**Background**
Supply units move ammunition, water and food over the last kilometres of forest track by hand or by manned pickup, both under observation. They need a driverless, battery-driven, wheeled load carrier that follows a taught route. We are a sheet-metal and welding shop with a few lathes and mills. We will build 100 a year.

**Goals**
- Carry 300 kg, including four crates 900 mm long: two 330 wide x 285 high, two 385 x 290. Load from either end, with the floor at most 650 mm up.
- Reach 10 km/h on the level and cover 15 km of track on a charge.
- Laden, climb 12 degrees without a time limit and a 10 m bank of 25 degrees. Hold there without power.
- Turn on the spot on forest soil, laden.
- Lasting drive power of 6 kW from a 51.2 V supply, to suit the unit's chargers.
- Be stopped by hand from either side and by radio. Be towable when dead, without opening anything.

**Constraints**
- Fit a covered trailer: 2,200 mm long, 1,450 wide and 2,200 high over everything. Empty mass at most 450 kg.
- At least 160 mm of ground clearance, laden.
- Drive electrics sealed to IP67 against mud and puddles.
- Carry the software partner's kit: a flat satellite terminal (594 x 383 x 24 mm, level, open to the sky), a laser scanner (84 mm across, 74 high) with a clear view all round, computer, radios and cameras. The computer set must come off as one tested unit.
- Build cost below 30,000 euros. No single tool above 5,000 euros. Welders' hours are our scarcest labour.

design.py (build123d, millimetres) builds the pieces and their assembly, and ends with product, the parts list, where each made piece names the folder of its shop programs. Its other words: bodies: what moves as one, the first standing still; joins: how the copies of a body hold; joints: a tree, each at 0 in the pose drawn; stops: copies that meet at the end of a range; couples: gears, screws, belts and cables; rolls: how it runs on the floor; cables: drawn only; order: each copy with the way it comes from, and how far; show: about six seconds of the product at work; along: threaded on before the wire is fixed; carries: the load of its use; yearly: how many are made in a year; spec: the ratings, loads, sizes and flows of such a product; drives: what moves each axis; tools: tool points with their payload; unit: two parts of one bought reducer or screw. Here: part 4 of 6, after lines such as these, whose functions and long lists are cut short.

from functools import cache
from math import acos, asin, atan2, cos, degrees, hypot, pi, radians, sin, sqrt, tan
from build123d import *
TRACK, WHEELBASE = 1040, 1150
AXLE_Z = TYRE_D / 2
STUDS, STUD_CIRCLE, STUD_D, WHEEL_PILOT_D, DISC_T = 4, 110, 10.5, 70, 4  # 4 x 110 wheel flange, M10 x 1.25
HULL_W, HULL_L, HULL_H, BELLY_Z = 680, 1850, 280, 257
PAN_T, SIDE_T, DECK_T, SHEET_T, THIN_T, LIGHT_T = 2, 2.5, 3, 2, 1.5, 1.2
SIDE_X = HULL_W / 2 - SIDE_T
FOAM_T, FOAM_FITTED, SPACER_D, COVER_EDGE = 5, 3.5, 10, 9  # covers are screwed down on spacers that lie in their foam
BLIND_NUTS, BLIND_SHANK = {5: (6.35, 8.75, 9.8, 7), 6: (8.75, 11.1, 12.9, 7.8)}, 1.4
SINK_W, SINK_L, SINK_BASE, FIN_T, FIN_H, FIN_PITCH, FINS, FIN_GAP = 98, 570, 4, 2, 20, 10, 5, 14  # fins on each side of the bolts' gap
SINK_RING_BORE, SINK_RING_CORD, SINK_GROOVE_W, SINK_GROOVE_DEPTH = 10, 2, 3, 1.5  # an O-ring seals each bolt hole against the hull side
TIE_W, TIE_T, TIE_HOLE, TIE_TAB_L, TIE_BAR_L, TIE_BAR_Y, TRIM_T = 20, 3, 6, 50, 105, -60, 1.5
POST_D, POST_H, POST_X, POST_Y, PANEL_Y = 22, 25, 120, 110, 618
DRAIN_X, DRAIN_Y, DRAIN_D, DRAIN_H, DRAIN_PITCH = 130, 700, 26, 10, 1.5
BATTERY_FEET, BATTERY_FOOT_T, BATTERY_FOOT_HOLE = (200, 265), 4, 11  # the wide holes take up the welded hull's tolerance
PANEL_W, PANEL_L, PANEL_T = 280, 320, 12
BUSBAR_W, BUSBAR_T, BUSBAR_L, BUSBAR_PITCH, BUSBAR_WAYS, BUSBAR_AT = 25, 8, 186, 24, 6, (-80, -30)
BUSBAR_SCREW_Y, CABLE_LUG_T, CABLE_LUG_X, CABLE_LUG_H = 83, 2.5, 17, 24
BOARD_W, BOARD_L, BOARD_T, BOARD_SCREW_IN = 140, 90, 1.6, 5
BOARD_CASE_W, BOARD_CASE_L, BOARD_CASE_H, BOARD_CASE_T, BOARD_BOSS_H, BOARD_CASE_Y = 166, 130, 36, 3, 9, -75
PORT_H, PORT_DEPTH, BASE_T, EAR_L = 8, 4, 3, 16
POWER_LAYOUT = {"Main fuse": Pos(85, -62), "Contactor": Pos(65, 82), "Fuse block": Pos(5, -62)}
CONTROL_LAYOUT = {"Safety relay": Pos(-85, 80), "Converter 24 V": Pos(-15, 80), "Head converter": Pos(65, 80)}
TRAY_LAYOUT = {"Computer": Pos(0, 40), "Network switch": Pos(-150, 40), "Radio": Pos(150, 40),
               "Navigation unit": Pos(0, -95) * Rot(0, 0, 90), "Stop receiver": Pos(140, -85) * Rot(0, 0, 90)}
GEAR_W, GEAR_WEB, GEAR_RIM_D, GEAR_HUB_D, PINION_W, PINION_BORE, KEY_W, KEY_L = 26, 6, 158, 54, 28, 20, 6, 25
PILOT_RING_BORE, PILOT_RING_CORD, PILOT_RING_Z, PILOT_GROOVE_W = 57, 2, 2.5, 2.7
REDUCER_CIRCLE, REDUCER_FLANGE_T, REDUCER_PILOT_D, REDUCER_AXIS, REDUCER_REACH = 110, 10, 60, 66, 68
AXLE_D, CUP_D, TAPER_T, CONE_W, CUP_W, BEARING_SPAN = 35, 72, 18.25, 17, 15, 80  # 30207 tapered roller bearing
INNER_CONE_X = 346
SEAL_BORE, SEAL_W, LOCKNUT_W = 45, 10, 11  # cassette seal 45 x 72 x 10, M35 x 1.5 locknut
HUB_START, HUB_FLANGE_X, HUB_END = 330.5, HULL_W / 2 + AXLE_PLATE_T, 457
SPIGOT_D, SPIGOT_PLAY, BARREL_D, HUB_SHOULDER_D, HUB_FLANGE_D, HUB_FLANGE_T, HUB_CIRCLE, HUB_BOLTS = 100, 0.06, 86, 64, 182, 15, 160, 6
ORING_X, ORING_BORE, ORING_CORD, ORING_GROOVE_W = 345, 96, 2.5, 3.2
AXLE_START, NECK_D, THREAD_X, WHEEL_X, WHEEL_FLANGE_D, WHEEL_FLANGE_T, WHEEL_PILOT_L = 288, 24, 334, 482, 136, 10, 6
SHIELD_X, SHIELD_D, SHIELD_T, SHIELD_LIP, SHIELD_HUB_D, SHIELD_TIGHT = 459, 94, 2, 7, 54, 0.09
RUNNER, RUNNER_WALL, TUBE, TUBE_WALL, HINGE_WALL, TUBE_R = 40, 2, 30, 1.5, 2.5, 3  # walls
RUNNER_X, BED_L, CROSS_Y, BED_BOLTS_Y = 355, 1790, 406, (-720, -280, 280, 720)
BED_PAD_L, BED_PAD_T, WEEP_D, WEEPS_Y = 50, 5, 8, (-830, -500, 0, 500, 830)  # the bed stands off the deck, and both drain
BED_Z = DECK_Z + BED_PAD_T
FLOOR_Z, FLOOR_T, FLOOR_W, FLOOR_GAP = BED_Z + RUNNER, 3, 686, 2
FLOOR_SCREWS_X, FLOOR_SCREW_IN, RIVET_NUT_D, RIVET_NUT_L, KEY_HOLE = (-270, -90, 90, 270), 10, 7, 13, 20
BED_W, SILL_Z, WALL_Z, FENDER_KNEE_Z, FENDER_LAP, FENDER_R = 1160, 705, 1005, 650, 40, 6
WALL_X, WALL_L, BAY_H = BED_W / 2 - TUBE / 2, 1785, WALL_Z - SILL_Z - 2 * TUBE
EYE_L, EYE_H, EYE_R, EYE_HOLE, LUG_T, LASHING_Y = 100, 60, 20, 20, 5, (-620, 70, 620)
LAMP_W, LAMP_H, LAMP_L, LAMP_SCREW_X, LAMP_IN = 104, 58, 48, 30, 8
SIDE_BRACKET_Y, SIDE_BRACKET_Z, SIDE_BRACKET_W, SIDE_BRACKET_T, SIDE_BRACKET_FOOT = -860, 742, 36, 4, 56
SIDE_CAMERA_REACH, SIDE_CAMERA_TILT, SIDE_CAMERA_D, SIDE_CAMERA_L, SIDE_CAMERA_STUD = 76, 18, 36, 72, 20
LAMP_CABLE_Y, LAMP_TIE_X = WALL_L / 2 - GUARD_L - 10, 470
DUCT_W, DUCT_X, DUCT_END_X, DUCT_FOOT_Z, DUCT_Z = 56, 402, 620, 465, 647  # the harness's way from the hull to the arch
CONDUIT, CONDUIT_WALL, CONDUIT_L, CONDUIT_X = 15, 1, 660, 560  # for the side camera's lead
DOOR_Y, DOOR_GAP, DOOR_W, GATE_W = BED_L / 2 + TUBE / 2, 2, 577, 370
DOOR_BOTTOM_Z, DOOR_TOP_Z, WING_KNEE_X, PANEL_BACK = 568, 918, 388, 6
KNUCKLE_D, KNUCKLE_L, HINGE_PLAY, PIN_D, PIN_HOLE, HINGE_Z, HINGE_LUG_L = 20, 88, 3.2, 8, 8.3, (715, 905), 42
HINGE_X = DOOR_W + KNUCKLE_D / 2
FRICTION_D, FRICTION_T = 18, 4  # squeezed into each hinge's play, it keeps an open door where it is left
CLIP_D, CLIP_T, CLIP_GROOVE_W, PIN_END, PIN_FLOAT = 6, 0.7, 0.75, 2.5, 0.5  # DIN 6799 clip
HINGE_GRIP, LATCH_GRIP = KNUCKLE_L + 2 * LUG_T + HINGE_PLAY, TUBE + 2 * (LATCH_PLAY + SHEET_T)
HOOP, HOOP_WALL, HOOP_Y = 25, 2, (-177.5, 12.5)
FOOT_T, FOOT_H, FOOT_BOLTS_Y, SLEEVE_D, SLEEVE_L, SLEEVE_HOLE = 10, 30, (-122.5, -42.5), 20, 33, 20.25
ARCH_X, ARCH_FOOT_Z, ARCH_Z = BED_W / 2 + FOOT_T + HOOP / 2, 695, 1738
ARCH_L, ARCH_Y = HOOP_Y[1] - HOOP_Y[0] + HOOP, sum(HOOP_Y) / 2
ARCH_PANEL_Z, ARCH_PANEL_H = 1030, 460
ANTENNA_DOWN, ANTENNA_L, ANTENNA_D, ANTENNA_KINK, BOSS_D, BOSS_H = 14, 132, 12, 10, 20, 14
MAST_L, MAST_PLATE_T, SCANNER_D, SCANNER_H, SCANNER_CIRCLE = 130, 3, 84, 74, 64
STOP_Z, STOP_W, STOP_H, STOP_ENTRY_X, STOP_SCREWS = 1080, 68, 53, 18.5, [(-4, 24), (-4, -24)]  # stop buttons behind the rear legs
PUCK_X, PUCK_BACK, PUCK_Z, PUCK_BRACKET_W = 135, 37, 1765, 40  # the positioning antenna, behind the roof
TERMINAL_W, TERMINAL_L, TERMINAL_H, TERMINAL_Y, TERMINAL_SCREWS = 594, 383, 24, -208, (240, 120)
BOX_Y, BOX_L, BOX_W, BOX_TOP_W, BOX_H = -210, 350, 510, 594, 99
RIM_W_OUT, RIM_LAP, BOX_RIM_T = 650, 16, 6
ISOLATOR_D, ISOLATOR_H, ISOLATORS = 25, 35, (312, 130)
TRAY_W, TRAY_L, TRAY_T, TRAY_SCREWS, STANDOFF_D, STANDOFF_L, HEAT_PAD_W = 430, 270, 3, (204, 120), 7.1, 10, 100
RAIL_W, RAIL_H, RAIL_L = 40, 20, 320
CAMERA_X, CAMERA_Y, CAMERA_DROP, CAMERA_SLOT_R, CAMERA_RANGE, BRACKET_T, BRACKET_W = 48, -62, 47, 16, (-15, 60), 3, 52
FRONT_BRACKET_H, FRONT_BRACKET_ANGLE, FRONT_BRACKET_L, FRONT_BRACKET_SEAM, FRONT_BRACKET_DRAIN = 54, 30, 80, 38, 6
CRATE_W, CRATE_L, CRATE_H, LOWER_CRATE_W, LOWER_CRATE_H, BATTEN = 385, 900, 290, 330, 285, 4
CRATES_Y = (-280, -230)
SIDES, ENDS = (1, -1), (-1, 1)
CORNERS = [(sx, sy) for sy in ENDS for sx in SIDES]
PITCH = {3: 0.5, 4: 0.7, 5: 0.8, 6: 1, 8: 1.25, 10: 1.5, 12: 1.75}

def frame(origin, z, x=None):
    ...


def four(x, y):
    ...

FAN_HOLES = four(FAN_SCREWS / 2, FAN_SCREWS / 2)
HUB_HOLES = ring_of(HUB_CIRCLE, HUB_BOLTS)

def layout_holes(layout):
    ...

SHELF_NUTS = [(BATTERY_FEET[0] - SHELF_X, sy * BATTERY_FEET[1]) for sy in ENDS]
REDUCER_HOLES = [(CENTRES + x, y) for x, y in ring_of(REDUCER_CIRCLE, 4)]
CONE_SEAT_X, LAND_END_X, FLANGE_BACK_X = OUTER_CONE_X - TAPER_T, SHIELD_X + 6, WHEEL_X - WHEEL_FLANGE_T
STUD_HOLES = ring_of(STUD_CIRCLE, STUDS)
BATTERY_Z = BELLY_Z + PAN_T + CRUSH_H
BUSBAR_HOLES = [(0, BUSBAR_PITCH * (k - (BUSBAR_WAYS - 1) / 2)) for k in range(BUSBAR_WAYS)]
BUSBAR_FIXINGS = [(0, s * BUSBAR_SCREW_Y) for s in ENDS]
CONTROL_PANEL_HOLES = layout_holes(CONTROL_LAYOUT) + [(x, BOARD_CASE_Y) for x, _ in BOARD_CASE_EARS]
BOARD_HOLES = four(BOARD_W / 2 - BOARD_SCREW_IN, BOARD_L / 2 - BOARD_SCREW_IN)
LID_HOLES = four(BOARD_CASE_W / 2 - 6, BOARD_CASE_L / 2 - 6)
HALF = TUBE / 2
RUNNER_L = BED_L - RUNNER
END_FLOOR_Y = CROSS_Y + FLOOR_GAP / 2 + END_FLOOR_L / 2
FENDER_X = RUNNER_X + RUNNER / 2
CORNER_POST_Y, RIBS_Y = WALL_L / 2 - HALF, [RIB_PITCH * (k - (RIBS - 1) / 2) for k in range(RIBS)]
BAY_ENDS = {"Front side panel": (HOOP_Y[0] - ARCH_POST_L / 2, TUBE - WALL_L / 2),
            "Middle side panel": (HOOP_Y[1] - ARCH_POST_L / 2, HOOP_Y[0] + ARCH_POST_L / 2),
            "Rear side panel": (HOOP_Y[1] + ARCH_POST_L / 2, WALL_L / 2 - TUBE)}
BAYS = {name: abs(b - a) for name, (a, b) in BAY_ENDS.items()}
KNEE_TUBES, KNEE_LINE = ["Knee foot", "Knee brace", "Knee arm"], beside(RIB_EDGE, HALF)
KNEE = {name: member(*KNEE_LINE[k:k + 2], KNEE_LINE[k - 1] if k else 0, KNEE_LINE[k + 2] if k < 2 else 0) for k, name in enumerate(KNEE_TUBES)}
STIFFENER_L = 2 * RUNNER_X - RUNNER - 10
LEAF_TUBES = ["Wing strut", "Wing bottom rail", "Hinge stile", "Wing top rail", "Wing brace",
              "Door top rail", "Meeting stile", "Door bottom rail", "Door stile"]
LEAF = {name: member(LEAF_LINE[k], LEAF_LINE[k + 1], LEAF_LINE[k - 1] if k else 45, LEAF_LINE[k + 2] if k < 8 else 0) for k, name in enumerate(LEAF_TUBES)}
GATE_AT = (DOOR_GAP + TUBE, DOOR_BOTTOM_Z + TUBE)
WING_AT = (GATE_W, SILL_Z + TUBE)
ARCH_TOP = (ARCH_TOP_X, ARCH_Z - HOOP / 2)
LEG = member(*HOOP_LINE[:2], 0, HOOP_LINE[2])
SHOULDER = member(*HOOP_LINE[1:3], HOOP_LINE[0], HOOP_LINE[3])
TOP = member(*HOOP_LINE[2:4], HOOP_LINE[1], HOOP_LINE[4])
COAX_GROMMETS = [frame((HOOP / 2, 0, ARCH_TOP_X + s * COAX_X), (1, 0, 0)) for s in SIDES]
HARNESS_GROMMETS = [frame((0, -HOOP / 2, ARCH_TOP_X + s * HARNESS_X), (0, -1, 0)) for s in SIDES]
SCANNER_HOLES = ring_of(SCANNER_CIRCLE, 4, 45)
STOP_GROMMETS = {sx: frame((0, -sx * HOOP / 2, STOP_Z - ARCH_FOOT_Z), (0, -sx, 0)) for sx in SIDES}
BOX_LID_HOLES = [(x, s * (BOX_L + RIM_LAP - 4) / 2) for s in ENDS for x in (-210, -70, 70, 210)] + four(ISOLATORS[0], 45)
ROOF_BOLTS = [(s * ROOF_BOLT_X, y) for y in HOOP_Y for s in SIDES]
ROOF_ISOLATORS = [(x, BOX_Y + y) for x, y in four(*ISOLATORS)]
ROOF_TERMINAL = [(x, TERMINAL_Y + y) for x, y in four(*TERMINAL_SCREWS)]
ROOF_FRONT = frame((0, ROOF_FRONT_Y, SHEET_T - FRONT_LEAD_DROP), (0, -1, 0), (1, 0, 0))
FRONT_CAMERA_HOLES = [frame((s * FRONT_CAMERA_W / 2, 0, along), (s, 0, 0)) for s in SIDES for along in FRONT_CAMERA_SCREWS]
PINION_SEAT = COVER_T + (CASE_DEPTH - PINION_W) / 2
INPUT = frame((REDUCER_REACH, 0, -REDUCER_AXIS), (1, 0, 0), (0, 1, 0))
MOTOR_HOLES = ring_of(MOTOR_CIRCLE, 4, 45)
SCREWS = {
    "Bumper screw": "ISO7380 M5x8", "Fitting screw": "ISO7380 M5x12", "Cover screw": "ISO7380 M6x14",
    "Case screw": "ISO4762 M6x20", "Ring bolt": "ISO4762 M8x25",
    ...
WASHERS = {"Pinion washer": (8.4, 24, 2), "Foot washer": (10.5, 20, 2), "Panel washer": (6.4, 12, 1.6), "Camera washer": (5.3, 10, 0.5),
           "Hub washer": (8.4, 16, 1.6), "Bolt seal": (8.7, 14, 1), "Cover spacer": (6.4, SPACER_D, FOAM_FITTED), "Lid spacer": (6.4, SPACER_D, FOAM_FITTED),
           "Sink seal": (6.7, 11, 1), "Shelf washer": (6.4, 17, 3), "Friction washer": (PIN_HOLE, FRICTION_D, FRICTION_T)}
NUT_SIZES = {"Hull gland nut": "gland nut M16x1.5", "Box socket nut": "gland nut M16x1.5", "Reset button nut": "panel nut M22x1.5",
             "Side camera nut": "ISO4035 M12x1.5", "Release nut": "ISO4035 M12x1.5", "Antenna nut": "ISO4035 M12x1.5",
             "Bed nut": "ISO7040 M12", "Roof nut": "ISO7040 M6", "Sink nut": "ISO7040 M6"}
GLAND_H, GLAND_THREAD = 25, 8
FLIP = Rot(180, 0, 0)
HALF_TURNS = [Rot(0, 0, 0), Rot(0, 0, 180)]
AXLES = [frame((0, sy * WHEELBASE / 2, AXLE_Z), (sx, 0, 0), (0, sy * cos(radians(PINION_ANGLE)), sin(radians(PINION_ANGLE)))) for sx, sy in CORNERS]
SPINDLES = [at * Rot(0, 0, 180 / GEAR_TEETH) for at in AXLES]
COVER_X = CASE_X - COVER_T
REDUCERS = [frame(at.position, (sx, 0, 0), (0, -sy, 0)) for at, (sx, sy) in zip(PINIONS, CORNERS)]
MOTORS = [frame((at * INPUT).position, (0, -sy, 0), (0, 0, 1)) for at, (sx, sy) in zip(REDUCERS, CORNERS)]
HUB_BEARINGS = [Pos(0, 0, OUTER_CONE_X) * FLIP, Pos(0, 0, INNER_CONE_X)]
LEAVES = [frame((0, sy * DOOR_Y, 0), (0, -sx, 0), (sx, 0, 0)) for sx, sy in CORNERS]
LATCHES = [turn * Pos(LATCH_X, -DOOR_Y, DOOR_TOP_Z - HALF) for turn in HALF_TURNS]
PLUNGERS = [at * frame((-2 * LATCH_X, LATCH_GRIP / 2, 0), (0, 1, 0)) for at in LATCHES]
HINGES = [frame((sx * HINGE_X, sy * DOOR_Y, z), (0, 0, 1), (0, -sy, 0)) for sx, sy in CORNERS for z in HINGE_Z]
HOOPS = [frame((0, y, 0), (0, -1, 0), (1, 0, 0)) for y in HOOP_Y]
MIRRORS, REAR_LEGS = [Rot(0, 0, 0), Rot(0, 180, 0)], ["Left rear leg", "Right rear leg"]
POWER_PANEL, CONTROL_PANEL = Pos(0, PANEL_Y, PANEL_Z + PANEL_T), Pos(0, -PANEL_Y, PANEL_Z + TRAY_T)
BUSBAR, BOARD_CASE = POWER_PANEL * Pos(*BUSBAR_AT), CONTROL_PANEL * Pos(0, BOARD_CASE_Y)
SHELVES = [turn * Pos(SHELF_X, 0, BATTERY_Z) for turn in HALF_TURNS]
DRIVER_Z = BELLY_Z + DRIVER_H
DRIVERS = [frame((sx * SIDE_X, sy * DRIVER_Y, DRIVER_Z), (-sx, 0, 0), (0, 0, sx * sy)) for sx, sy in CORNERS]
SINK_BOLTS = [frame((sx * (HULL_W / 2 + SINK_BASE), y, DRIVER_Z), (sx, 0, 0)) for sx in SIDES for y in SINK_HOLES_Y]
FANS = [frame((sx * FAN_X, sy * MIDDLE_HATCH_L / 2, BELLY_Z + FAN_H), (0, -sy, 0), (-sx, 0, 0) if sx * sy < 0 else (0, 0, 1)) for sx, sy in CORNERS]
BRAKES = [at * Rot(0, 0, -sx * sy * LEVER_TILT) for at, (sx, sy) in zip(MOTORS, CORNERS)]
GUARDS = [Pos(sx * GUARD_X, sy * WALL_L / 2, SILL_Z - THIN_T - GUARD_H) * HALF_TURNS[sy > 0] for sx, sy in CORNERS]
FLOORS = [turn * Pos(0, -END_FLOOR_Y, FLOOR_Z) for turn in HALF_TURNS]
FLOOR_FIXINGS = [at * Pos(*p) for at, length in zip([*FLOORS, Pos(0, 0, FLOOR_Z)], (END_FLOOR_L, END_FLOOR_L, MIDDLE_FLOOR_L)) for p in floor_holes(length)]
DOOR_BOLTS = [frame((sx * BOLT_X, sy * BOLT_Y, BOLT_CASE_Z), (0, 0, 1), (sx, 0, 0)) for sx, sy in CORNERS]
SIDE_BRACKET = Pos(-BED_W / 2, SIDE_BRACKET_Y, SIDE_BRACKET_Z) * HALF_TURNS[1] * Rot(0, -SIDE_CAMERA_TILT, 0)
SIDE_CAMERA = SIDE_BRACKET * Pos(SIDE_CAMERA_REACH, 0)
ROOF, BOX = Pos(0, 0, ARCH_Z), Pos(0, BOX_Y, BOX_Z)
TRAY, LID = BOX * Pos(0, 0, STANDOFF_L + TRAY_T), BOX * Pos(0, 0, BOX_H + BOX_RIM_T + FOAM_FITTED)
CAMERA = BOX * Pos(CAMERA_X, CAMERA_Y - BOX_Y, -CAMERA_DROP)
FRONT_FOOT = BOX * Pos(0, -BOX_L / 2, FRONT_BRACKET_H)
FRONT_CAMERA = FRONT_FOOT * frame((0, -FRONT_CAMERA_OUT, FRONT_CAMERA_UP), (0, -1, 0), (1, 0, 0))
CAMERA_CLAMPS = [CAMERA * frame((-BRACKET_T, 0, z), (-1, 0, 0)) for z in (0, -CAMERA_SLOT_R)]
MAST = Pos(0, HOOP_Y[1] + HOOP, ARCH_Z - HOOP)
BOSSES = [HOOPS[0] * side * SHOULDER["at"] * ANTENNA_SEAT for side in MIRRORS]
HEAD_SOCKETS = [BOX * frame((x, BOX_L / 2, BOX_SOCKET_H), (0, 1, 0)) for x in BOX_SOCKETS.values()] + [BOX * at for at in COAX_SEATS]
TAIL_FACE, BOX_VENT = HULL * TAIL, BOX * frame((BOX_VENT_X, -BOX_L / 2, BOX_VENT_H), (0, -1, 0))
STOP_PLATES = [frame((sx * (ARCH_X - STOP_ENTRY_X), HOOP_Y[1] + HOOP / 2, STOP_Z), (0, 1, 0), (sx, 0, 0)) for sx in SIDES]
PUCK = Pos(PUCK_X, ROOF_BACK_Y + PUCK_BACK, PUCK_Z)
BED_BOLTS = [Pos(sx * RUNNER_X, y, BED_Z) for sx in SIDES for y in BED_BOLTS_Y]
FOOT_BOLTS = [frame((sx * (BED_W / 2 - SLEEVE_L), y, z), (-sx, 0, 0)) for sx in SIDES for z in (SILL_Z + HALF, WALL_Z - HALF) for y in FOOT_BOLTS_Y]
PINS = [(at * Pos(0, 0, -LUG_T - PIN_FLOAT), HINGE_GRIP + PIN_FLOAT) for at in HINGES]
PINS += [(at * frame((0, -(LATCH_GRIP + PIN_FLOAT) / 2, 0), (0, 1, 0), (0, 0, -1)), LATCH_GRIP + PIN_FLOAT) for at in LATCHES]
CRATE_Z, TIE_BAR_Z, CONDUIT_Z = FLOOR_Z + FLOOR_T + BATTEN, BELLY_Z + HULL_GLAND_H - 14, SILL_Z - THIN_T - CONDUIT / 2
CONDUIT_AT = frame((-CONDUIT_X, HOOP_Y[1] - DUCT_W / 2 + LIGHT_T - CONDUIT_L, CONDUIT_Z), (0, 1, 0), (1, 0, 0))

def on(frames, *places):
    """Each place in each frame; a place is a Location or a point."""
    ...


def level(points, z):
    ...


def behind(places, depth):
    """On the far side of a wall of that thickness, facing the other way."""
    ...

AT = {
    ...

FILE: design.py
    "Reducer O-ring": on(REDUCERS, (0, 0, PILOT_RING_Z)),
    "Reducer screw": behind(on(AXLES, *level(REDUCER_HOLES, COVER_X)), REDUCER_FLANGE_T),
    "Motor stator": MOTORS,
    "Motor rotor": MOTORS,
    "Motor brake": BRAKES,
    "Motor encoder": MOTORS,
    "Motor screw": on(MOTORS, *level(MOTOR_HOLES, 12)),
    "Hub housing": on(AXLES, (0, 0, HUB_START)),
    "Hub O-ring": on(AXLES, (0, 0, ORING_X)),
    "Hub washer": on(AXLES, *level(HUB_HOLES, HUB_FLANGE_X + HUB_FLANGE_T)),
    "Hub bolt": on(AXLES, *level(HUB_HOLES, HUB_FLANGE_X + HUB_FLANGE_T + WASHERS["Hub washer"][2])),
    "Hub cone": on(AXLES, *HUB_BEARINGS),
    "Hub cup": on(AXLES, *HUB_BEARINGS),
    "Hub seal": on(AXLES, (0, 0, HUB_END - SEAL_W)),
    "Axle": on(SPINDLES, (0, 0, AXLE_START)),
    "Mud shield": on(SPINDLES, (0, 0, SHIELD_X)),
    "Locknut": on(SPINDLES, (0, 0, INNER_CONE_X - LOCKNUT_W)),
    "Wheel stud": on(SPINDLES, *level(STUD_HOLES, FLANGE_BACK_X)),
    "Rim": on(SPINDLES, (0, 0, TRACK / 2)),
    "Tyre": [frame((sx * TRACK / 2, sy * WHEELBASE / 2, AXLE_Z), (1, 0, 0), (0, 0, -1)) * Rot(0, 0, 6) for sx, sy in CORNERS],
    "Wheel nut": on(SPINDLES, *level(STUD_HOLES, WHEEL_X + DISC_T)),
    "Battery": [Pos(0, 0, BATTERY_Z)],
    "Shelf washer": on(SHELVES, *level(SHELF_NUTS, BATTERY_FOOT_T)),
    "Shelf screw": on(SHELVES, *level(SHELF_NUTS, BATTERY_FOOT_T + WASHERS["Shelf washer"][2])),
    "Motor controller": DRIVERS,
    "Brake resistor": [frame((sx * SIDE_X, 0, DRIVER_Z), (-sx, 0, 0), (0, 0, -sx)) for sx in SIDES],
    "Heat sink": [frame((sx * HULL_W / 2, 0, DRIVER_Z), (0, 1, 0), (0, 0, sx)) for sx in SIDES],
    "Sink O-ring": on(SINK_BOLTS, (0, 0, SINK_GROOVE_DEPTH / 2 - SINK_BASE)),
    "Sink seal": SINK_BOLTS,
    "Sink bolt": on(SINK_BOLTS, (0, 0, WASHERS["Sink seal"][2])),
    "Sink nut": behind(SINK_BOLTS, SINK_BASE + SIDE_T + BASE_T),
    "Fan": FANS,
    "Fan screw": behind(on(FANS, *FAN_HOLES), SHEET_T),
    "Power panel": [POWER_PANEL * Pos(0, 0, -PANEL_T)],
    "Control panel": [CONTROL_PANEL * Pos(0, 0, -TRAY_T)],
    "Panel nut": behind(on([CONTROL_PANEL], *CONTROL_PANEL_HOLES), TRAY_T),
    "Panel washer": on([POWER_PANEL, CONTROL_PANEL], *four(POST_X, POST_Y)),
    "Panel screw": on([POWER_PANEL, CONTROL_PANEL], *level(four(POST_X, POST_Y), WASHERS["Panel washer"][2])),
    **{name: [POWER_PANEL * at] for name, at in POWER_LAYOUT.items()},
    **{name: [CONTROL_PANEL * at] for name, at in CONTROL_LAYOUT.items()},
    **{name: [TRAY * at] for name, at in TRAY_LAYOUT.items()},
    "Power unit screw": on([POWER_PANEL], *level(layout_holes(POWER_LAYOUT), BASE_T)),
    "Busbar screw": on([BUSBAR], *level(BUSBAR_FIXINGS, BUSBAR_T)),
    "Control unit screw": on([CONTROL_PANEL], *level(CONTROL_PANEL_HOLES, BASE_T)),
    "Busbar": [BUSBAR],
    "Battery lug": on([BUSBAR], *level(BUSBAR_HOLES[:1], BUSBAR_T)),
    "Cable lug": on([BUSBAR], *level(BUSBAR_HOLES[1:-1], BUSBAR_T)),
    "Converter lug": on([BUSBAR], *level(BUSBAR_HOLES[-1:], BUSBAR_T)),
    "Lug screw": on([BUSBAR], *level(BUSBAR_HOLES, BUSBAR_T + CABLE_LUG_T)),
    "Board case": [BOARD_CASE],
    "Controller board": on([BOARD_CASE], (0, 0, BOARD_BOSS_H)),
    "Board lid": on([BOARD_CASE], (0, 0, BOARD_CASE_H)),
    "Board screw": on([BOARD_CASE], *level(BOARD_HOLES, BOARD_BOSS_H + BOARD_T), *level(LID_HOLES, BOARD_CASE_H + BOARD_CASE_T)),
    "Runner": [turn * frame((RUNNER_X, -RUNNER_L / 2, BED_Z + RUNNER / 2), (0, 1, 0), (-1, 0, 0)) for turn in HALF_TURNS],
    "End member": [turn * frame((-RUNNER_X, -RUNNER_L / 2, BED_Z + RUNNER / 2), (1, 0, 0), (0, 1, 0)) for turn in HALF_TURNS],
    "Cross member": [frame((RUNNER / 2 - RUNNER_X, sy * CROSS_Y, BED_Z + RUNNER / 2), (1, 0, 0), (0, 1, 0)) for sy in ENDS],
    "Fender": [turn * Pos(FENDER_X, 0, SILL_Z) for turn in HALF_TURNS],
    "Fender rib": [turn * frame((FENDER_X, y, SILL_Z), (0, -1, 0), (1, 0, 0)) for turn in HALF_TURNS for y in RIBS_Y],
    **{name: [frame((0, sy * CORNER_POST_Y, 0), (0, -sx, 0), (sx, 0, 0)) * tube["at"] for sx, sy in CORNERS] for name, tube in KNEE.items()},
    "Bed pad": on(BED_BOLTS, (0, 0, -BED_PAD_T)),
    "Duct riser": [Pos(0, HOOP_Y[1]) * turn * Pos(DUCT_X, 0, DUCT_FOOT_Z) for turn in HALF_TURNS],
    "Duct arm": [Pos(0, HOOP_Y[1]) * turn * Pos(DUCT_X, 0, DUCT_Z) for turn in HALF_TURNS],
    "Conduit": [CONDUIT_AT],
    "Conduit bush": on([CONDUIT_AT], Pos(), Pos(0, 0, CONDUIT_L) * FLIP),
    "Sill": [frame((sx * WALL_X, TUBE - WALL_L / 2, SILL_Z + HALF), (0, 1, 0), (0, 0, -1)) for sx in SIDES],
    "Top rail": [frame((sx * WALL_X, HALF - WALL_L / 2, WALL_Z - HALF), (0, 1, 0), (0, 0, -1)) for sx in SIDES],
    "Corner post": [frame((sx * WALL_X, sy * CORNER_POST_Y, SILL_Z), (0, 0, 1), (0, -sy, 0)) for sx, sy in CORNERS],
    "Wall post": [Pos(sx * WALL_X, y, SILL_Z + TUBE) for sx in SIDES for y in HOOP_Y],

    **{name: [frame((sx * (WALL_X - PANEL_BACK), a, SILL_Z + TUBE), (b - a, 0, 0), (0, b - a, 0)) for sx in SIDES] for name, (a, b) in BAY_ENDS.items()},
    "Crush sleeve": on(FOOT_BOLTS, (0, 0, -SLEEVE_L)),
    "Lashing eye": [frame((sx * (WALL_X + 5), sy * (WALL_L / 2 - TUBE_R), WALL_Z), (-sy, 0, 0), (0, -sy, 0)) for sx, sy in CORNERS]
    + [frame((sx * RUNNER_X, y - EYE_L / 2, FLOOR_Z), (1, 0, 0), (0, 1, 0)) for sx in SIDES for y in LASHING_Y],
    "Hinge lug": [frame((sx * HINGE_X, sy * DOOR_Y, z + rise), (0, 0, -sx * sy), (sx, 0, 0)) * Pos(0, 0, -LUG_T / 2)
                  for sx, sy in CORNERS for z in HINGE_Z for rise in (-LUG_T / 2, HINGE_GRIP - 1.5 * LUG_T)],
    "Lamp guard": GUARDS,
    "Tie tab": [frame((sx * LAMP_TIE_X, sy * (LAMP_CABLE_Y - 2.5), SILL_Z - THIN_T - TIE_TAB_L / 2), (0, -sy, 0), (0, 0, 1)) for sx, sy in CORNERS],
    "Lamp": on(GUARDS, (0, LAMP_IN, THIN_T)),
    "Lamp screw": on(GUARDS, *[Pos(s * LAMP_SCREW_X, LAMP_IN + LAMP_L / 2) * FLIP for s in SIDES]),
    "Side bracket": [SIDE_BRACKET],
    "Side camera": [SIDE_CAMERA],
    "Side camera nut": on([SIDE_CAMERA], (0, 0, SIDE_BRACKET_T)),
    "Bed bolt": on(BED_BOLTS, (0, 0, RUNNER_WALL)),
    "Bed nut": behind(BED_BOLTS, BED_PAD_T + DECK_T),
    "Key plug": on(BED_BOLTS, (0, 0, RUNNER)),
    "End floor": FLOORS,
    "Middle floor": [Pos(0, 0, FLOOR_Z)],
    "Floor stiffener": [frame((-STIFFENER_L / 2, y, FLOOR_Z - HOOP / 2), (1, 0, 0), (0, 1, 0)) for y in (-END_FLOOR_Y, END_FLOOR_Y, -CROSS_Y / 3, CROSS_Y / 3)],
    "Floor nut": FLOOR_FIXINGS,
    "Floor screw": on(FLOOR_FIXINGS, (0, 0, FLOOR_T)),
    **{name: on(LEAVES, tube["at"]) for name, tube in LEAF.items()},
    "Door panel": [Pos(0, -sy * PANEL_BACK) * at * Pos(*GATE_AT) for at, (sx, sy) in zip(LEAVES, CORNERS)],
    "Wing panel": [Pos(0, -sy * PANEL_BACK) * at * Pos(*WING_AT) for at, (sx, sy) in zip(LEAVES, CORNERS)],
    "Hinge knuckle": HINGES,
    "Friction washer": on(HINGES, (0, 0, KNUCKLE_L + HINGE_PLAY - FRICTION_T)),
    "Bolt case": DOOR_BOLTS,
    "Door bolt": DOOR_BOLTS,
    "Hinge pin": [at for at, _ in PINS[:len(HINGES)]],
    "Latch pin": [at for at, _ in PINS[len(HINGES):]],
    "Clip": [at * Pos(0, 0, z) for at, grip in PINS for z in (-CLIP_T, grip)],
    "Latch": LATCHES,
    "Plunger case": PLUNGERS,
    "Latch plunger": PLUNGERS,
    "Arch leg": on(on(HOOPS[:1], *MIRRORS), LEG["at"]),
    **{name: [HOOPS[1] * side * LEG["at"]] for name, side in zip(REAR_LEGS, MIRRORS)},
    "Stop plate": STOP_PLATES,
    "Stop button": on(STOP_PLATES, (0, 0, BRACKET_T)),
    "Stop screw": behind(on(STOP_PLATES, *STOP_SCREWS), 0),
    "Antenna bracket": [PUCK * Pos(0, -PUCK_BACK)],
    "Position antenna": [PUCK],
    "Antenna nut": behind([PUCK], BRACKET_T),
    "Front shoulder": on(on(HOOPS[:1], *MIRRORS), SHOULDER["at"]),
    "Rear shoulder": on(on(HOOPS[1:], *MIRRORS), SHOULDER["at"]),
    "Front top tube": [HOOPS[0] * TOP["at"]],
    "Rear top tube": [HOOPS[1] * TOP["at"]],
    "Outrigger": [frame((sx * TERMINAL_SCREWS[0], HOOP_Y[0] - HOOP / 2, ARCH_TOP[1]), (0, -1, 0), (0, 0, -1)) for sx in SIDES],
    "Leg bush": [Pos(sx * ARCH_X, HOOP_Y[1], ARCH_FOOT_Z) for sx in SIDES],
    "Arch foot": [frame((sx * (BED_W + FOOT_T) / 2 - FOOT_T / 2, ARCH_Y, z), (1, 0, 0), (0, 1, 0)) for sx in SIDES for z in (SILL_Z + HALF, WALL_Z - HALF)],
    "Arch panel": [frame((sx * (ARCH_X - (HOOP + LIGHT_T) / 2), HOOP_Y[1], ARCH_PANEL_Z), (-1, 0, 0), (0, -1, 0)) for sx in SIDES],
    "Foot washer": FOOT_BOLTS,
    "Foot bolt": on(FOOT_BOLTS, (0, 0, WASHERS["Foot washer"][2])),
    "Grommet": on([HOOPS[0] * TOP["at"]], *COAX_GROMMETS) + on([HOOPS[1] * TOP["at"]], *HARNESS_GROMMETS)
    + [HOOPS[1] * side * LEG["at"] * STOP_GROMMETS[sx] for sx, side in zip(SIDES, MIRRORS)] + [ROOF * ROOF_FRONT],
    "Antenna boss": BOSSES,
    "Antenna": on(BOSSES, (0, 0, BOSS_H)),
    "Mast": [MAST],
    "Mast plate": on([MAST], (0, 0, MAST_L)),
    "Scanner": on([MAST], (0, 0, MAST_L + MAST_PLATE_T)),
    "Scanner screw": behind(on([MAST], *level(SCANNER_HOLES, MAST_L)), 0),
    "Roof": [ROOF],
    "Roof bolt": behind(on([ROOF], *ROOF_BOLTS), HOOP_WALL),
    "Roof nut": on([ROOF], *level(ROOF_BOLTS, SHEET_T)),
    "Satellite terminal": on([ROOF], (0, TERMINAL_Y, SHEET_T)),
    "Terminal screw": behind(on([ROOF], *ROOF_TERMINAL[:2]), HOOP_WALL) + behind(on([ROOF], *ROOF_TERMINAL[2:]), 0),
    "Roof screw": on([ROOF], *level(ROOF_ISOLATORS, SHEET_T)),
    "Front bracket": [FRONT_FOOT * HALF_TURNS[1] * Rot(FRONT_BRACKET_ANGLE, 0, 0)],
    "Front camera": [FRONT_CAMERA],
    "Front camera screw": on(on([FRONT_CAMERA], *FRONT_CAMERA_HOLES), (0, 0, SHEET_T)),
    "Box isolator": on([ROOF], *level(ROOF_ISOLATORS, -ISOLATOR_H)),
    "Isolator screw": behind(on([BOX], *level(four(*ISOLATORS), BOX_H)), 0),
    "Box shell": [BOX],
    "Box front": [BOX * frame((0, (SHEET_T - BOX_L) / 2, 0), (0, -1, 0), (1, 0, 0))],
    "Box back": [BOX * frame((0, (BOX_L - SHEET_T) / 2, 0), (0, -1, 0), (1, 0, 0))],
    "Box rim": on([BOX], (0, 0, BOX_H)),
    "Box gasket": on([BOX], (0, 0, BOX_H + BOX_RIM_T)),
    "Lid spacer": on([LID], *level(BOX_LID_HOLES + four(*ISOLATORS), -FOAM_FITTED)),
    "Box lid": [LID],
    "Lid screw": on([LID], *level(BOX_LID_HOLES, SHEET_T)),
    "Box socket": HEAD_SOCKETS,
    "Box socket nut": behind(HEAD_SOCKETS + [BOX_VENT], SHEET_T),
    "Box vent": [BOX_VENT],
    "Standoff": on([BOX], *four(*TRAY_SCREWS)),
    "Electronics tray": on([TRAY], (0, 0, -TRAY_T)),
    "Tray nut": behind(on([TRAY], *layout_holes(TRAY_LAYOUT)), TRAY_T),
    "Heat pad": on([BOX], TRAY_LAYOUT["Computer"] * Pos(0, 0, SHEET_T)),
    "Tray screw": on([TRAY], *four(*TRAY_SCREWS), *level(layout_holes(TRAY_LAYOUT), BASE_T)),
    "Keel rail": on([BOX], (0, (RAIL_L - BOX_L) / 2 + SHEET_T)),
    "Camera bracket": [CAMERA],
    "Camera": [CAMERA],
    "Camera washer": CAMERA_CLAMPS,
    "Camera screw": on(CAMERA_CLAMPS, (0, 0, WASHERS["Camera washer"][2])),
    "Lower crate": [Pos(sx * (LOWER_CRATE_W / 2 + 2), y - 40, CRATE_Z) for sx, y in zip(SIDES, CRATES_Y)],
    "Crate": [Pos(sx * (CRATE_W / 2 + 2), y, CRATE_Z + LOWER_CRATE_H) for sx, y in zip(SIDES, CRATES_Y)],
}


# ---------------------------------------------------------------- the product
PAINT, BLACK = "#2f3638 paint", "#1d1f20 paint"
STEEL, ALLOY, CAST_ALLOY, ALUMINIUM = "mild steel S235", "aluminium 6061-T6", "aluminium A356", "aluminium 5052-H32"
HULL_WELDED = ["Hull pan", "Hull side", "Hull deck", "Bulkhead", "Battery shelf", "Sump shell",
               "Sump plate", "Axle plate", "Axle rib", "Tow lug", "Tow gusset", "Panel post", "Drain boss", "Tie bar", "Tail guard"]
BED_WELDED = ["Runner", "Cross member", "Fender", "Fender rib", "Sill", "Top rail", "Wall post", *BAYS, "Crush sleeve",
              "Lashing eye", "Hinge lug", "Lamp guard", "Side bracket", "Tie tab", "Bed pad", "Duct riser", "Duct arm", "Conduit"]
END_FRAME = ["End member", *KNEE_TUBES, "Corner post"]  # welded into the bed; a strap's pull goes round this U
DOOR_WELDED = [*LEAF_TUBES, "Door panel", "Wing panel", "Hinge knuckle"]
ARCH_WELDED = ["Arch leg", *REAR_LEGS, "Front shoulder", "Rear shoulder", "Front top tube", "Rear top tube",
               "Outrigger", "Arch foot", "Arch panel", "Antenna boss", "Mast", "Mast plate", "Stop plate", "Antenna bracket"]
BOX_WELDED = ["Box shell", "Box front", "Box back", "Box rim", "Keel rail", "Camera bracket", "Front bracket"]
MADE = [
    (STEEL, PAINT, [*HULL_WELDED, *BED_WELDED, *DOOR_WELDED, *ARCH_WELDED, "Bumper", "Latch"]),
    ("structural steel S355", PAINT, END_FRAME),
    (ALUMINIUM, PAINT, [*BOX_WELDED, "Box lid", "Roof", "End cover", "Middle cover", "End floor", "Middle floor", "Skid plate"]),
    ("aluminium 6063-T6", PAINT, ["Floor stiffener", "Heat sink"]),
    (ALUMINIUM, "aluminium", ["Control panel", "Electronics tray"]),
    (CAST_ALLOY, "aluminium", ["Gear case", "Gear cover"]),
    (CAST_ALLOY, BLACK, ["Hub housing"]),
    (ALLOY, BLACK, ["Mud shield"]),
    ("alloy steel 42CrMo4", "blackened steel", ["Axle"]),
    ("alloy steel 42CrMo4", "steel", ["Final gear"]),
    ("case-hardening steel 16MnCr5", "steel", ["Pinion"]),
    ("stainless steel 303", "stainless steel", ["Hinge pin", "Latch pin"]),
    ("rubber EPDM", "black rubber", ["Fitting gasket", "Button gasket"]),
    ("foam", "black foam", ["End gasket", "Middle gasket", "Box gasket"]),  # closed-cell EPDM, self-adhesive on one side
    ("phenolic laminate", "#7a4a22 plastic", ["Power panel"]),
    ("copper", "copper", ["Busbar"]),
    ("PA12", "dark grey plastic", ["Board case", "Board lid"]),
    ("FR4", "green plastic", ["Controller board"]),
]


def bought(name, finish, grams, material=None, threads=()):
    return {"bought": name, "finish": finish, "grams": grams, **({"material": material} if material else {}), **({"threads": list(threads)} if threads else {})}


def thread(d, at, depth, male=False, pitch=None):
    """A thread that runs from a place along its z."""
    return {"male": male, "d": d, "pitch": pitch or PITCH[d], "from": list(at.position), "to": list((at * Pos(0, 0, depth)).position)}


HERE = Location()
BOLT = "weld-on spring bolt 12 mm, 22 mm throw, with hold-open catch"
WHEEL = "wheel: 25 x 8-12 six-ply bar-tread tyre on a 12 x 6.5 steel rim, 4 x 110"
TAPER, THIN = "tapered roller bearing 30207, 35 x 72 x 18.25", "ball bearing 61810-2RS, 50 x 65 x 7"
PULL = "locking T-handle pull cable, 15 mm travel, sealed, with bulkhead sleeve 12 x 1.5"
PLUNGER = "weld-on spring plunger 6 mm, 10 mm throw, 15 N, with hold-open notch"
REDUCER = "helical-bevel reducer 10:1, 110 Nm, 110 mm motor flange"
MOTOR = ("brushless servo motor 48 V 1.5 kW 3000 rpm (4000 at most) 4.8 Nm, with 11 Nm 24 V spring brake and hand release, "
         "Hall sensors, 1024-line encoder and thermistor")
BOUGHT = {
    **{name: {"bought": size, "finish": "blackened steel"} for name, size in SCREWS.items()},
    **{name: {"bought": size} for name, size in NUT_SIZES.items()},
    "Ring bolt": {"bought": SCREWS["Ring bolt"], "finish": "zinc steel"},
    "Reset button nut": bought(NUT_SIZES["Reset button nut"], "black plastic", 3, "PA6", [thread(22, HERE, 7, pitch=1.5)]),
    **{name: bought(NUT_SIZES[name], "black plastic", 1, "PA6", [thread(16, HERE, 5, pitch=1.5)]) for name in ("Hull gland nut", "Box socket nut")},
    "Shelf nut": {"bought": "CLINCH M6"},
    "Panel nut": {"bought": "CLINCH M5"},
    "Tray nut": {"bought": "CLINCH M4"},
    **{name: bought(f"closed-end self-clinching nut, {d} mm thread", "steel", d - 2, "steel C45", [thread(d, Pos(0, 0, -BLIND_SHANK), BLIND_NUTS[d][3])])
       for name, d in (("Pan nut", 5), ("Deck nut", 6))},
    "Standoff": bought("closed-end self-clinching standoff, 4 mm thread, 10 long", "stainless steel", 2, "stainless steel 303",
                       [thread(4, Pos(0, 0, STANDOFF_L), -6.5)]),
    "Floor nut": {**bought("knurled low-head rivet nut, 5 mm thread", "zinc steel", 2, "cold-heading steel C10C", [thread(5, Pos(0, 0, -RIVET_NUT_L), 8)]),
                  "set": True},
    **{name: bought(f"spacer ring 6.4 x {SPACER_D} x {FOAM_FITTED}", "stainless steel", 1, "stainless steel 303") for name in ("Cover spacer", "Lid spacer")},
    "Hub washer": {"bought": "ISO7089 M8"},
    "Bolt seal": bought("bonded seal 8.7 x 14 x 1, steel ring with NBR lip", "zinc steel", 1, "steel DC01"),
    "Sink seal": bought("bonded seal 6.7 x 11 x 1, steel ring with NBR lip", "zinc steel", 0.5, "steel DC01"),
    "Shelf washer": bought("heavy washer DIN 7349, 6.4 x 17 x 3", "zinc steel", 5, "steel C45"),
    "Friction washer": bought(f"polyurethane washer {PIN_HOLE} x {FRICTION_D} x {FRICTION_T}, 70 Shore A", "black rubber", 1, "rubber PU"),
    "Plunger case": bought(PLUNGER, PAINT, 35, STEEL),
    "Latch plunger": bought(PLUNGER, "blackened steel", 25, "steel C45"),
    "Release sleeve": bought(PULL, "zinc steel", 45, "steel C45", [thread(12, FLIP, 16, True, 1.5)]),
    "Release handle": bought(PULL, "zinc steel", 45, "steel C45"),
    "Grease nipple": bought("grease nipple DIN 71412, 6 x 1", "zinc steel", 3, "steel C45", [thread(6, FLIP, 5.5, True)]),
    "Case breather": bought("gearbox breather valve 0.2 bar, 8 mm thread, with seal", "brass", 7, "brass C360", [thread(8, FLIP, 8, True)]),
    "Case plug": bought("hexagon plug, 8 mm thread, with seal", "zinc steel", 6, "steel C45", [thread(8, FLIP, 8, True)]),
    "Key plug": bought("blind grommet for a 20 mm hole in 2 mm sheet", "black rubber", 2, "rubber EPDM"),
    "Bolt case": bought(BOLT, PAINT, 110, STEEL),
    "Door bolt": bought(BOLT, "zinc steel", 120, "steel C45"),
    "Edge trim": bought("grommet strip for 2 mm sheet, 520 long", "black rubber", 7, "rubber EPDM"),
    "Leg bush": bought("open ribbed insert for 25 x 2 square tube", "black plastic", 3, "LDPE"),
    "Conduit bush": bought("open ribbed insert for 15 x 1 square tube", "black plastic", 1, "LDPE"),
    "Heat pad": bought("soft thermal gap pad 100 x 100 x 8, 3 W/mK", "#8fa3b8 rubber", 220, "silicone"),
    "Case dowel": {"bought": "ISO2338 6x20"},
    "Clip": {"bought": "DIN6799 6"},
    "Foot washer": {"bought": "ISO7089 M10"},
    "Hull gland": {"bought": "GLAND M16", "finish": "black plastic"},
    "Box socket": bought("keyed bulkhead socket with pigtail, 16 mm thread, and its screw-locked plug, IP67", "black plastic", 25, "PA6",
                         [thread(16, FLIP, GLAND_THREAD, True, 1.5)]),
    "Hub O-ring": {"bought": f"ORING {ORING_BORE}x{ORING_CORD}", "material": "rubber NBR"},
    "Reducer O-ring": {"bought": f"ORING {PILOT_RING_BORE}x{PILOT_RING_CORD}", "material": "rubber NBR"},
    "Sink O-ring": {"bought": f"ORING {SINK_RING_BORE}x{SINK_RING_CORD}", "material": "rubber NBR"},
    "Panel washer": {"bought": "ISO7089 M6"},
    "Camera washer": {"bought": "DIN137 M5"},
    "Grommet": bought("split grommet for a 16 mm hole in 2 mm sheet", "black rubber", 1, "rubber EPDM"),
    "Pinion washer": bought("large washer ISO 7093, 8.4 x 24 x 2", "zinc steel", 6, "steel C45"),
    "Pinion key": bought("parallel key DIN 6885, 6 x 6 x 25", "steel", 7, "steel C45"),
    "Drain plug": bought("socket plug DIN 906, 12 x 1.5, with thread seal", "zinc steel", 7, "steel C45", [thread(12, FLIP, DRAIN_H, True, DRAIN_PITCH)]),
    "Hull vent": bought("membrane vent IP67, 16 mm thread, with O-ring seal", "black plastic", 8, "PA6", [thread(16, FLIP, 11, True, 1.5)]),
    "Box vent": bought("hooded membrane vent IP67, 16 mm thread, with O-ring seal", "grey plastic", 25, "PA6", [thread(16, FLIP, 11, True, 1.5)]),
    "Tyre": bought(WHEEL, "#232322 rubber", 6800, "rubber NR"),
    "Rim": bought(WHEEL, BLACK, 3700, STEEL),
    "Wheel stud": bought("knurled wheel stud, 10 x 1.25, grade 10.9", "blackened steel", 26, "bolt steel 23MnB4", [thread(10, Pos(0, 0, 32), -21, True, 1.25)]),
    "Wheel nut": bought("flanged wheel nut, 10 x 1.25", "blackened steel", 12, "bolt steel 23MnB4", [thread(10, HERE, 12, pitch=1.25)]),
    "Hub cone": bought(TAPER, "steel", 215, "bearing steel 100Cr6"),
    "Hub cup": bought(TAPER, "steel", 105, "bearing steel 100Cr6"),
    "Hub seal": bought("cassette shaft seal 45 x 72 x 10, NBR", "black rubber", 45, "rubber NBR"),
    "Locknut": bought("self-locking bearing nut GUK 35 x 1.5", "zinc steel", 75, "steel C45", [thread(AXLE_D, HERE, LOCKNUT_W, pitch=1.5)]),
    "Gear inner ring": bought(THIN, "steel", 24, "bearing steel 100Cr6"),
    "Gear outer ring": bought(THIN, "steel", 28, "bearing steel 100Cr6"),
    "Reducer housing": bought(REDUCER, "#8d949a paint", 1900, "aluminium A380", [thread(8, INPUT * Pos(*p), -12) for p in MOTOR_HOLES]),
    "Reducer output": bought(REDUCER, "steel", 900, "case-hardening steel 16MnCr5", [thread(8, Pos(0, 0, PINION_SEAT + PINION_W - 0.5), -19)]),
    "Reducer input": bought(REDUCER, "steel", 120, "case-hardening steel 16MnCr5"),
    "Motor stator": bought(MOTOR, BLACK, 3500, "aluminium A380"),
    "Motor rotor": bought(MOTOR, "steel", 1500, "steel C45"),
    "Motor brake": bought(MOTOR, "zinc steel", 1100, "steel C45"),
    "Motor encoder": bought(MOTOR, "#a02820 plastic", 100, "PA6-GF30"),
    "Battery": bought("LiFePO4 battery 51.2 V 150 Ah, 300 A, with protection, cell monitor, thermistors, fused charge port, feet and lifting bars",
                      "#27466e paint", 62000, STEEL),
    "Motor controller": bought("brushless motor controller 48 V (80 V at most) 120 A, CAN, with two-channel safe torque off, "
                               "quick-stop and encoder inputs, brake and fan outputs", "aluminium", 900, "aluminium A380"),
    "Brake resistor": bought("shunt regulator 59.5 V with brake resistor, 2 kW for 10 s, 200 W lasting, with thermal switch", "aluminium", 700, "aluminium A380"),
    "Fan": bought("fan 48 V 7 W, 92 x 92 x 25, 130 m3/h, with finger guards", "black plastic", 150, "PBT-GF30 V0", [thread(4, Pos(*p), 10) for p in FAN_HOLES]),
    "Main fuse": bought("fuse 350 A 80 V in covered holder", "black plastic", 180, "PBT-GF30 V0"),
    "Contactor": bought("contactor 500 A, 24 V coil, with mirror contact, precharge resistor and relay", "black plastic", 480, "PBT-GF30 V0"),
    "Fuse block": bought("covered fuse block, four fuses 100 A 80 V", "#b8281e plastic", 260, "PBT-GF30 V0"),
    "Safety relay": bought("two-channel safety relay 24 V with instant contacts, 6 A contacts delayed by 1 s, feedback loop and monitored reset",
                           "yellow plastic", 220, "PA6 V0"),
    "Converter 24 V": bought("isolated DC converter 48 V to 24 V 240 W", "aluminium", 450, "aluminium A380"),
    "Head converter": bought("isolated DC converter 48 V to 48 V 200 W", "aluminium", 360, "aluminium A380"),
    "Isolator": bought("battery isolator switch 60 V 350 A, with 15 A fused outlet", "#b8281e plastic", 220, "PBT-GF30 V0"),
    "Charge socket": bought("capped charge socket 60 V 50 A, IP67", "black plastic", 120, "PBT-GF30 V0"),
    "Stop button": bought("emergency stop button in a box, two break contacts, IP67", "red plastic", 190, "PA6 V0",
                          [thread(5, Pos(*p), 10) for p in STOP_SCREWS]),
    "Reset button": bought("guarded push button 22 mm, one make contact, IP67", "blue plastic", 40, "PA6 V0", [thread(22, FLIP, 16, True, 1.5)]),
    **{name: bought(f"right-angle crimp lug for {area} mm2, 6 mm hole", "tin", grams, "copper")
       for name, area, grams in (("Battery lug", 50, 22), ("Cable lug", 16, 10), ("Converter lug", 4, 5))},
    "Lamp": bought("LED work lamp 24 V 12 W, IP67", "#3a3c40 paint", 320, "aluminium A380", [thread(6, Pos(s * LAMP_SCREW_X, LAMP_L / 2), 12) for s in SIDES]),
    "Side camera": bought("bullet camera 12 V 2 W, IP67", BLACK, 160, "aluminium A380", [thread(12, Pos(0, 0, SIDE_CAMERA_STUD), 2 - SIDE_CAMERA_STUD, True, 1.5)]),
    "Front camera": bought("driving camera 12 V 2 W, IP67", BLACK, 110, "aluminium A380", [thread(4, at, -10) for at in FRONT_CAMERA_HOLES]),
    "Camera": bought("navigation camera 12 V 3 W, IP67", BLACK, 170, "aluminium A380",
                     [thread(5, frame((0, 0, z), (1, 0, 0)), 10) for z in (0, -CAMERA_SLOT_R)]),
    "Scanner": bought("laser scanner 48 V 10 W, IP67", "#33383a paint",
                      450, "aluminium A380", [thread(4, Pos(*p), 10) for p in SCANNER_HOLES]),
    "Satellite terminal": bought("flat satellite terminal 48 V 75 W, IP67", "white plastic", 2900, "PC",
                                 [thread(6, Pos(*p), 12) for p in four(*TERMINAL_SCREWS)]),
    "Antenna": bought("rod antenna with 12 mm stud", "black plastic", 45, "PA6", [thread(12, FLIP, BOSS_H - 1, True)]),
    "Position antenna": bought("active satellite positioning antenna with 12 mm stud, IP67", "black plastic", 110, "PA6", [thread(12, FLIP, 16, True, 1.5)]),
    "Box isolator": bought("rubber bobbin mount 25 x 35, tapped at both ends", "black rubber", 30, "rubber NR",
                           [thread(6, HERE, 11), thread(6, Pos(0, 0, ISOLATOR_H), -11)]),
    "Computer": bought("rugged autonomy computer 48 V 40 W, CAN, three powered camera inputs", "#3b3f44 paint", 950, "aluminium A380"),
    "Network switch": bought("network switch 48 V with powered ports, 120 W", "#2d4f8a paint", 280, "aluminium A380"),
    "Radio": bought("mesh radio 48 V 10 W", "#56603f paint", 300, "aluminium A380"),
    "Stop receiver": bought("wireless emergency stop receiver 24 V 2 W, two safety contacts that open on loss of link", "yellow plastic", 140, "PA6 V0"),
    "Navigation unit": bought("positioning receiver with inertial sensor, 5 V 1 W", "#c8641e paint", 90, "aluminium A380"),
    "Crate": {**bought("wooden supply crate", "#3d5226 paint", 9000, "pine"), "prop": True},
    "Lower crate": {**bought("wooden supply crate, narrow", "#434c30 paint", 8000, "pine"), "prop": True},
}
PLACES = ["front left", "front right", "rear left", "rear right"]
LATCH_NAMES, PLUNGER_NAMES, LATCH_LEAF = ["front latch", "rear latch"], ["front plunger", "rear plunger"], [0, 3]
X, Y, Z = Vector(1, 0, 0), Vector(0, 1, 0), Vector(0, 0, 1)


def copies(name, k=0, of=1):
    """The names of a piece's copies, or the k-th of so many equal shares of them."""
    share = len(AT[name]) // of
    return [f"{name}-{n + 1}" for n in range(k * share, (k + 1) * share)]


def one(name, k=0):
    return f"{name}-{k + 1}"


def place(copy):
    name, _, number = copy.rpartition("-")
    return AT[name][int(number) - 1]


def corner(k, *names):
    return [c for name in names for c in copies(name, k, 4)]


def join(how, firsts, seconds):
    return [[a, b, how] for a in firsts for b in seconds]


def pairs(how, first, second):
    """Each copy of the first piece with the copy of the second that it belongs to."""
    return [j for k, other in enumerate(copies(second)) for j in join(how, copies(first, k, len(AT[second])), [other])]


def put(names, way, travel):
    return [{"put": names, "from": list(way), "travel": travel}]


def fit(name, travel, k=0, of=1, local=Z):
    """Steps that bring copies in along an axis of their own, one step for each direction."""
    ways = {}
    for copy in copies(name, k, of):
        at = place(copy)
        ways.setdefault(tuple(round(v, 4) + 0.0 for v in (at * Pos(local)).position - at.position), []).append(copy)
    return [step for way, names in ways.items() for step in put(names, way, travel)]


def group(name, first, *steps):
    return [{"group": name, "steps": [{"put": first}, *(s for some in steps for s in some)]}]


def flat(lists):
    return [item for some in lists for item in some]


# MIG welds on steel, TIG on aluminium
JOINS = [
    *join("weld", flat(map(copies, ["Hull side", "Hull deck", "Bulkhead", "Battery shelf", "Sump shell", "Sump plate",
                                    "Tow lug", "Tow gusset", "Panel post", "Drain boss", "Tail guard"])), ["Hull pan-1"]),
    *join("weld", copies("Hull deck") + copies("Bulkhead"), copies("Hull side")),
    *join("weld", ["Hull deck-1"], flat(map(copies, ["Bulkhead", "Axle rib", "Tow gusset"]))),
    *pairs("weld", "Tie bar", "Hull side"), *pairs("weld", "Axle rib", "Axle plate"),
    *pairs("press", "Pan nut", "Hull pan"), *pairs("press", "Deck nut", "Hull deck"),
    *pairs("press", "Panel nut", "Control panel"), *pairs("press", "Tray nut", "Electronics tray"),
    *pairs("weld", "Sump shell", "Sump plate"), *pairs("press", "Shelf nut", "Battery shelf"),
    *flat(join("weld", corner(k, "Sump shell", "Axle plate", "Axle rib"), [one("Hull side", k % 2)]) for k in range(4)),
    *pairs("press", "Case dowel", "Gear case"), *pairs("press", "Gear inner ring", "Final gear"),
    *pairs("press", "Hub cup", "Hub housing"), *pairs("press", "Hub seal", "Hub housing"),
    *[[one("Hub cone", 2 * k), one("Axle", k), "press"] for k in range(4)], *pairs("press", "Wheel stud", "Axle"), *pairs("press", "Mud shield", "Axle"),
    *join("glue", copies("End gasket") + copies("Middle gasket"), ["Hull deck-1"]), *pairs("glue", "Box gasket", "Box rim"),
    *pairs("glue", "Heat pad", "Box shell"),  # it clings by its own tack
    *pairs("press", "Motor rotor", "Reducer input"),
    *join("weld", copies("End member") + copies("Cross member"), copies("Runner")),
    *pairs("weld", "Fender", "Runner"), *pairs("weld", "Fender rib", "Runner"), *pairs("weld", "Fender rib", "Fender"), *pairs("weld", "Sill", "Fender"),
    *pairs("weld", "Fender rib", "Sill"), *pairs("weld", "Bed pad", "Runner"), *pairs("weld", "Knee foot", "End member"),
    *flat(pairs("weld", a, b) for a, b in zip(KNEE_TUBES, [*KNEE_TUBES[1:], "Corner post"])),
    *flat(join("weld", corner(k, *KNEE_TUBES, "Tie tab"), [one("Fender", k % 2)]) + join("weld", corner(k, "Knee foot"), [one("Runner", k % 2)])
          for k in range(4)),
    *pairs("weld", "Duct riser", "Fender"), *pairs("weld", "Duct arm", "Fender"), *pairs("weld", "Duct arm", "Duct riser"), ["Conduit-1", "Fender-2", "weld"],
    *pairs("weld", "Plunger case", "Latch"),
    *[[nut, min(copies("End member") + copies("Cross member"), key=lambda tube: abs(place(tube).position.Y - place(nut).position.Y)), "stake"]
      for nut in copies("Floor nut")],
    *flat(pairs("weld", name, rail) for name in ("Wall post", *BAYS) for rail in ("Sill", "Top rail")),
    *flat(join("weld", [one("Corner post", k)], [one("Sill", k % 2), one("Top rail", k % 2), one("Fender", k % 2)]) for k in range(4)),
    *flat(join("weld", copies("Crush sleeve", k, 4), [one(("Sill", "Top rail")[k % 2], k // 2)]) for k in range(4)),
    *[[one("Lashing eye", k), one("Top rail", k % 2) if k < 4 else one("Runner", (k - 4) // 3), "weld"] for k in range(10)],
    *pairs("weld", "Hinge lug", "Corner post"), ["Side bracket-1", "Corner post-2", "weld"],
    *[[one("Lamp guard", k), one("Fender", k % 2), "weld"] for k in range(4)],
    *[[one("Floor stiffener", k), floor, "weld"] for k, floor in enumerate(copies("End floor") + 2 * copies("Middle floor"))],
    *flat(pairs("weld", a, b) for a, b in [*zip(LEAF_TUBES, LEAF_TUBES[1:]), ("Door stile", "Door top rail"),
                                           ("Door stile", "Wing strut"), ("Hinge knuckle", "Hinge stile"), ("Bolt case", "Meeting stile"),
                                           *(("Door panel", t) for t in LEAF_TUBES[5:]), *(("Wing panel", t) for t in LEAF_TUBES[1:5])]),
    *pairs("weld", "Front shoulder", "Front top tube"), *pairs("weld", "Rear shoulder", "Rear top tube"), *pairs("weld", "Antenna boss", "Front shoulder"),
    *flat(join("weld", [leg], [one(("Front shoulder", "Rear shoulder")[k // 2], k % 2), one("Arch panel", k % 2), *copies("Arch foot", k % 2, 2)])
          for k, leg in enumerate(copies("Arch leg") + [one(name) for name in REAR_LEGS])),
    *[[one("Stop plate", k), one(leg), "weld"] for k, leg in enumerate(REAR_LEGS)], ["Antenna bracket-1", "Rear top tube-1", "weld"],
    *join("weld", ["Mast-1"], ["Rear top tube-1", "Mast plate-1"]), *pairs("weld", "Outrigger", "Front top tube"),
    *[[one("Leg bush", k), one(leg), "press"] for k, leg in enumerate(REAR_LEGS)],
    *[[bush, "Conduit-1", "press"] for bush in copies("Conduit bush")],
    *join("weld", [one(name) for name in BOX_WELDED[1:-1]], ["Box shell-1"]), ["Front bracket-1", "Box front-1", "weld"],
    *join("weld", ["Box front-1", "Box back-1"], ["Box rim-1"]), *pairs("press", "Standoff", "Box shell"),
    # The crates are strapped to the lashing eyes; the straps are not drawn
    *pairs("rests", "Crate", "Lower crate"), *join("rests", copies("Lower crate"), ["End floor-1", "Middle floor-1"]),
]


def drive_steps(k):
    (sx, sy), name = CORNERS[k], PLACES[k]
    out, rings, dowels = sx * X, list(zip(corner(k, "Gear inner ring"), corner(k, "Gear outer ring"))), corner(k, "Case dowel")
    return [
        *group(f"{name} reducer", corner(k, "Reducer housing", "Reducer output", "Reducer input"), fit("Pinion key", 15, k, 4, X),
               *(fit(n, 40, k, 4) for n in ("Reducer O-ring", "Pinion", "Pinion washer", "Pinion screw"))),
        *group(f"{name} drive", corner(k, "Gear case"), put(dowels[:2], -out, 25), put(dowels[2:], out, 25), put(list(rings[1]), -out, 50),
               put(corner(k, "Final gear"), -out, 50), put(list(rings[0]), -out, 20), put(corner(k, "Gear cover"), -out, 20),
               *(fit(n, 35, k, 4) for n in ("Case screw", "Case breather", "Case plug")), put([f"@{name} reducer"], -out, 60), fit("Reducer screw", 30, k, 4),
               put(corner(k, "Motor stator", "Motor rotor", "Motor brake", "Motor encoder"), -sy * Y, 40), fit("Motor screw", 30, k, 4)),
        {"put": [f"@{name} drive"], "path": [[-9 * sx, 0, 0], [0, 0, 63], [-36 * sx, 0, 0], [0, 92 * sy, 0], [0, 0, 300]]},
        # The ring bolts are run in lightly, and tightened once the hub's spigot has centred the case; the brake is released to find the spline
        *flat(fit(n, 35, k, 4) for n in ("Bolt seal", "Ring bolt", "Grease nipple")),
    ]


def hub_steps(k):
    out, name = CORNERS[k][0] * X, PLACES[k]
    rings = list(zip(corner(k, "Hub cone"), corner(k, "Hub cup")))
    return [
        *group(f"{name} axle", corner(k, "Axle"), put(corner(k, "Wheel stud"), -out, 45), put(corner(k, "Mud shield"), -out, 190)),
        *group(f"{name} hub", corner(k, "Hub housing"), put(list(rings[0]), out, 40), put(corner(k, "Hub seal"), out, 20), put([f"@{name} axle"], out, 180),
               put(list(rings[1]), -out, 85), put(corner(k, "Locknut"), -out, 70), put(corner(k, "Hub O-ring"), -out, 70)),
        *put([f"@{name} hub"], out, 80), *flat(fit(n, 35, k, 4) for n in ("Hub washer", "Hub bolt")),
    ]


def sink_steps(k):
    out, name = SIDES[k] * X, f"sink {k + 1}"
    return [*group(name, [one("Heat sink", k)], put(copies("Sink O-ring", k, 2), -out, 10)), *put([f"@{name}"], out, 30)]
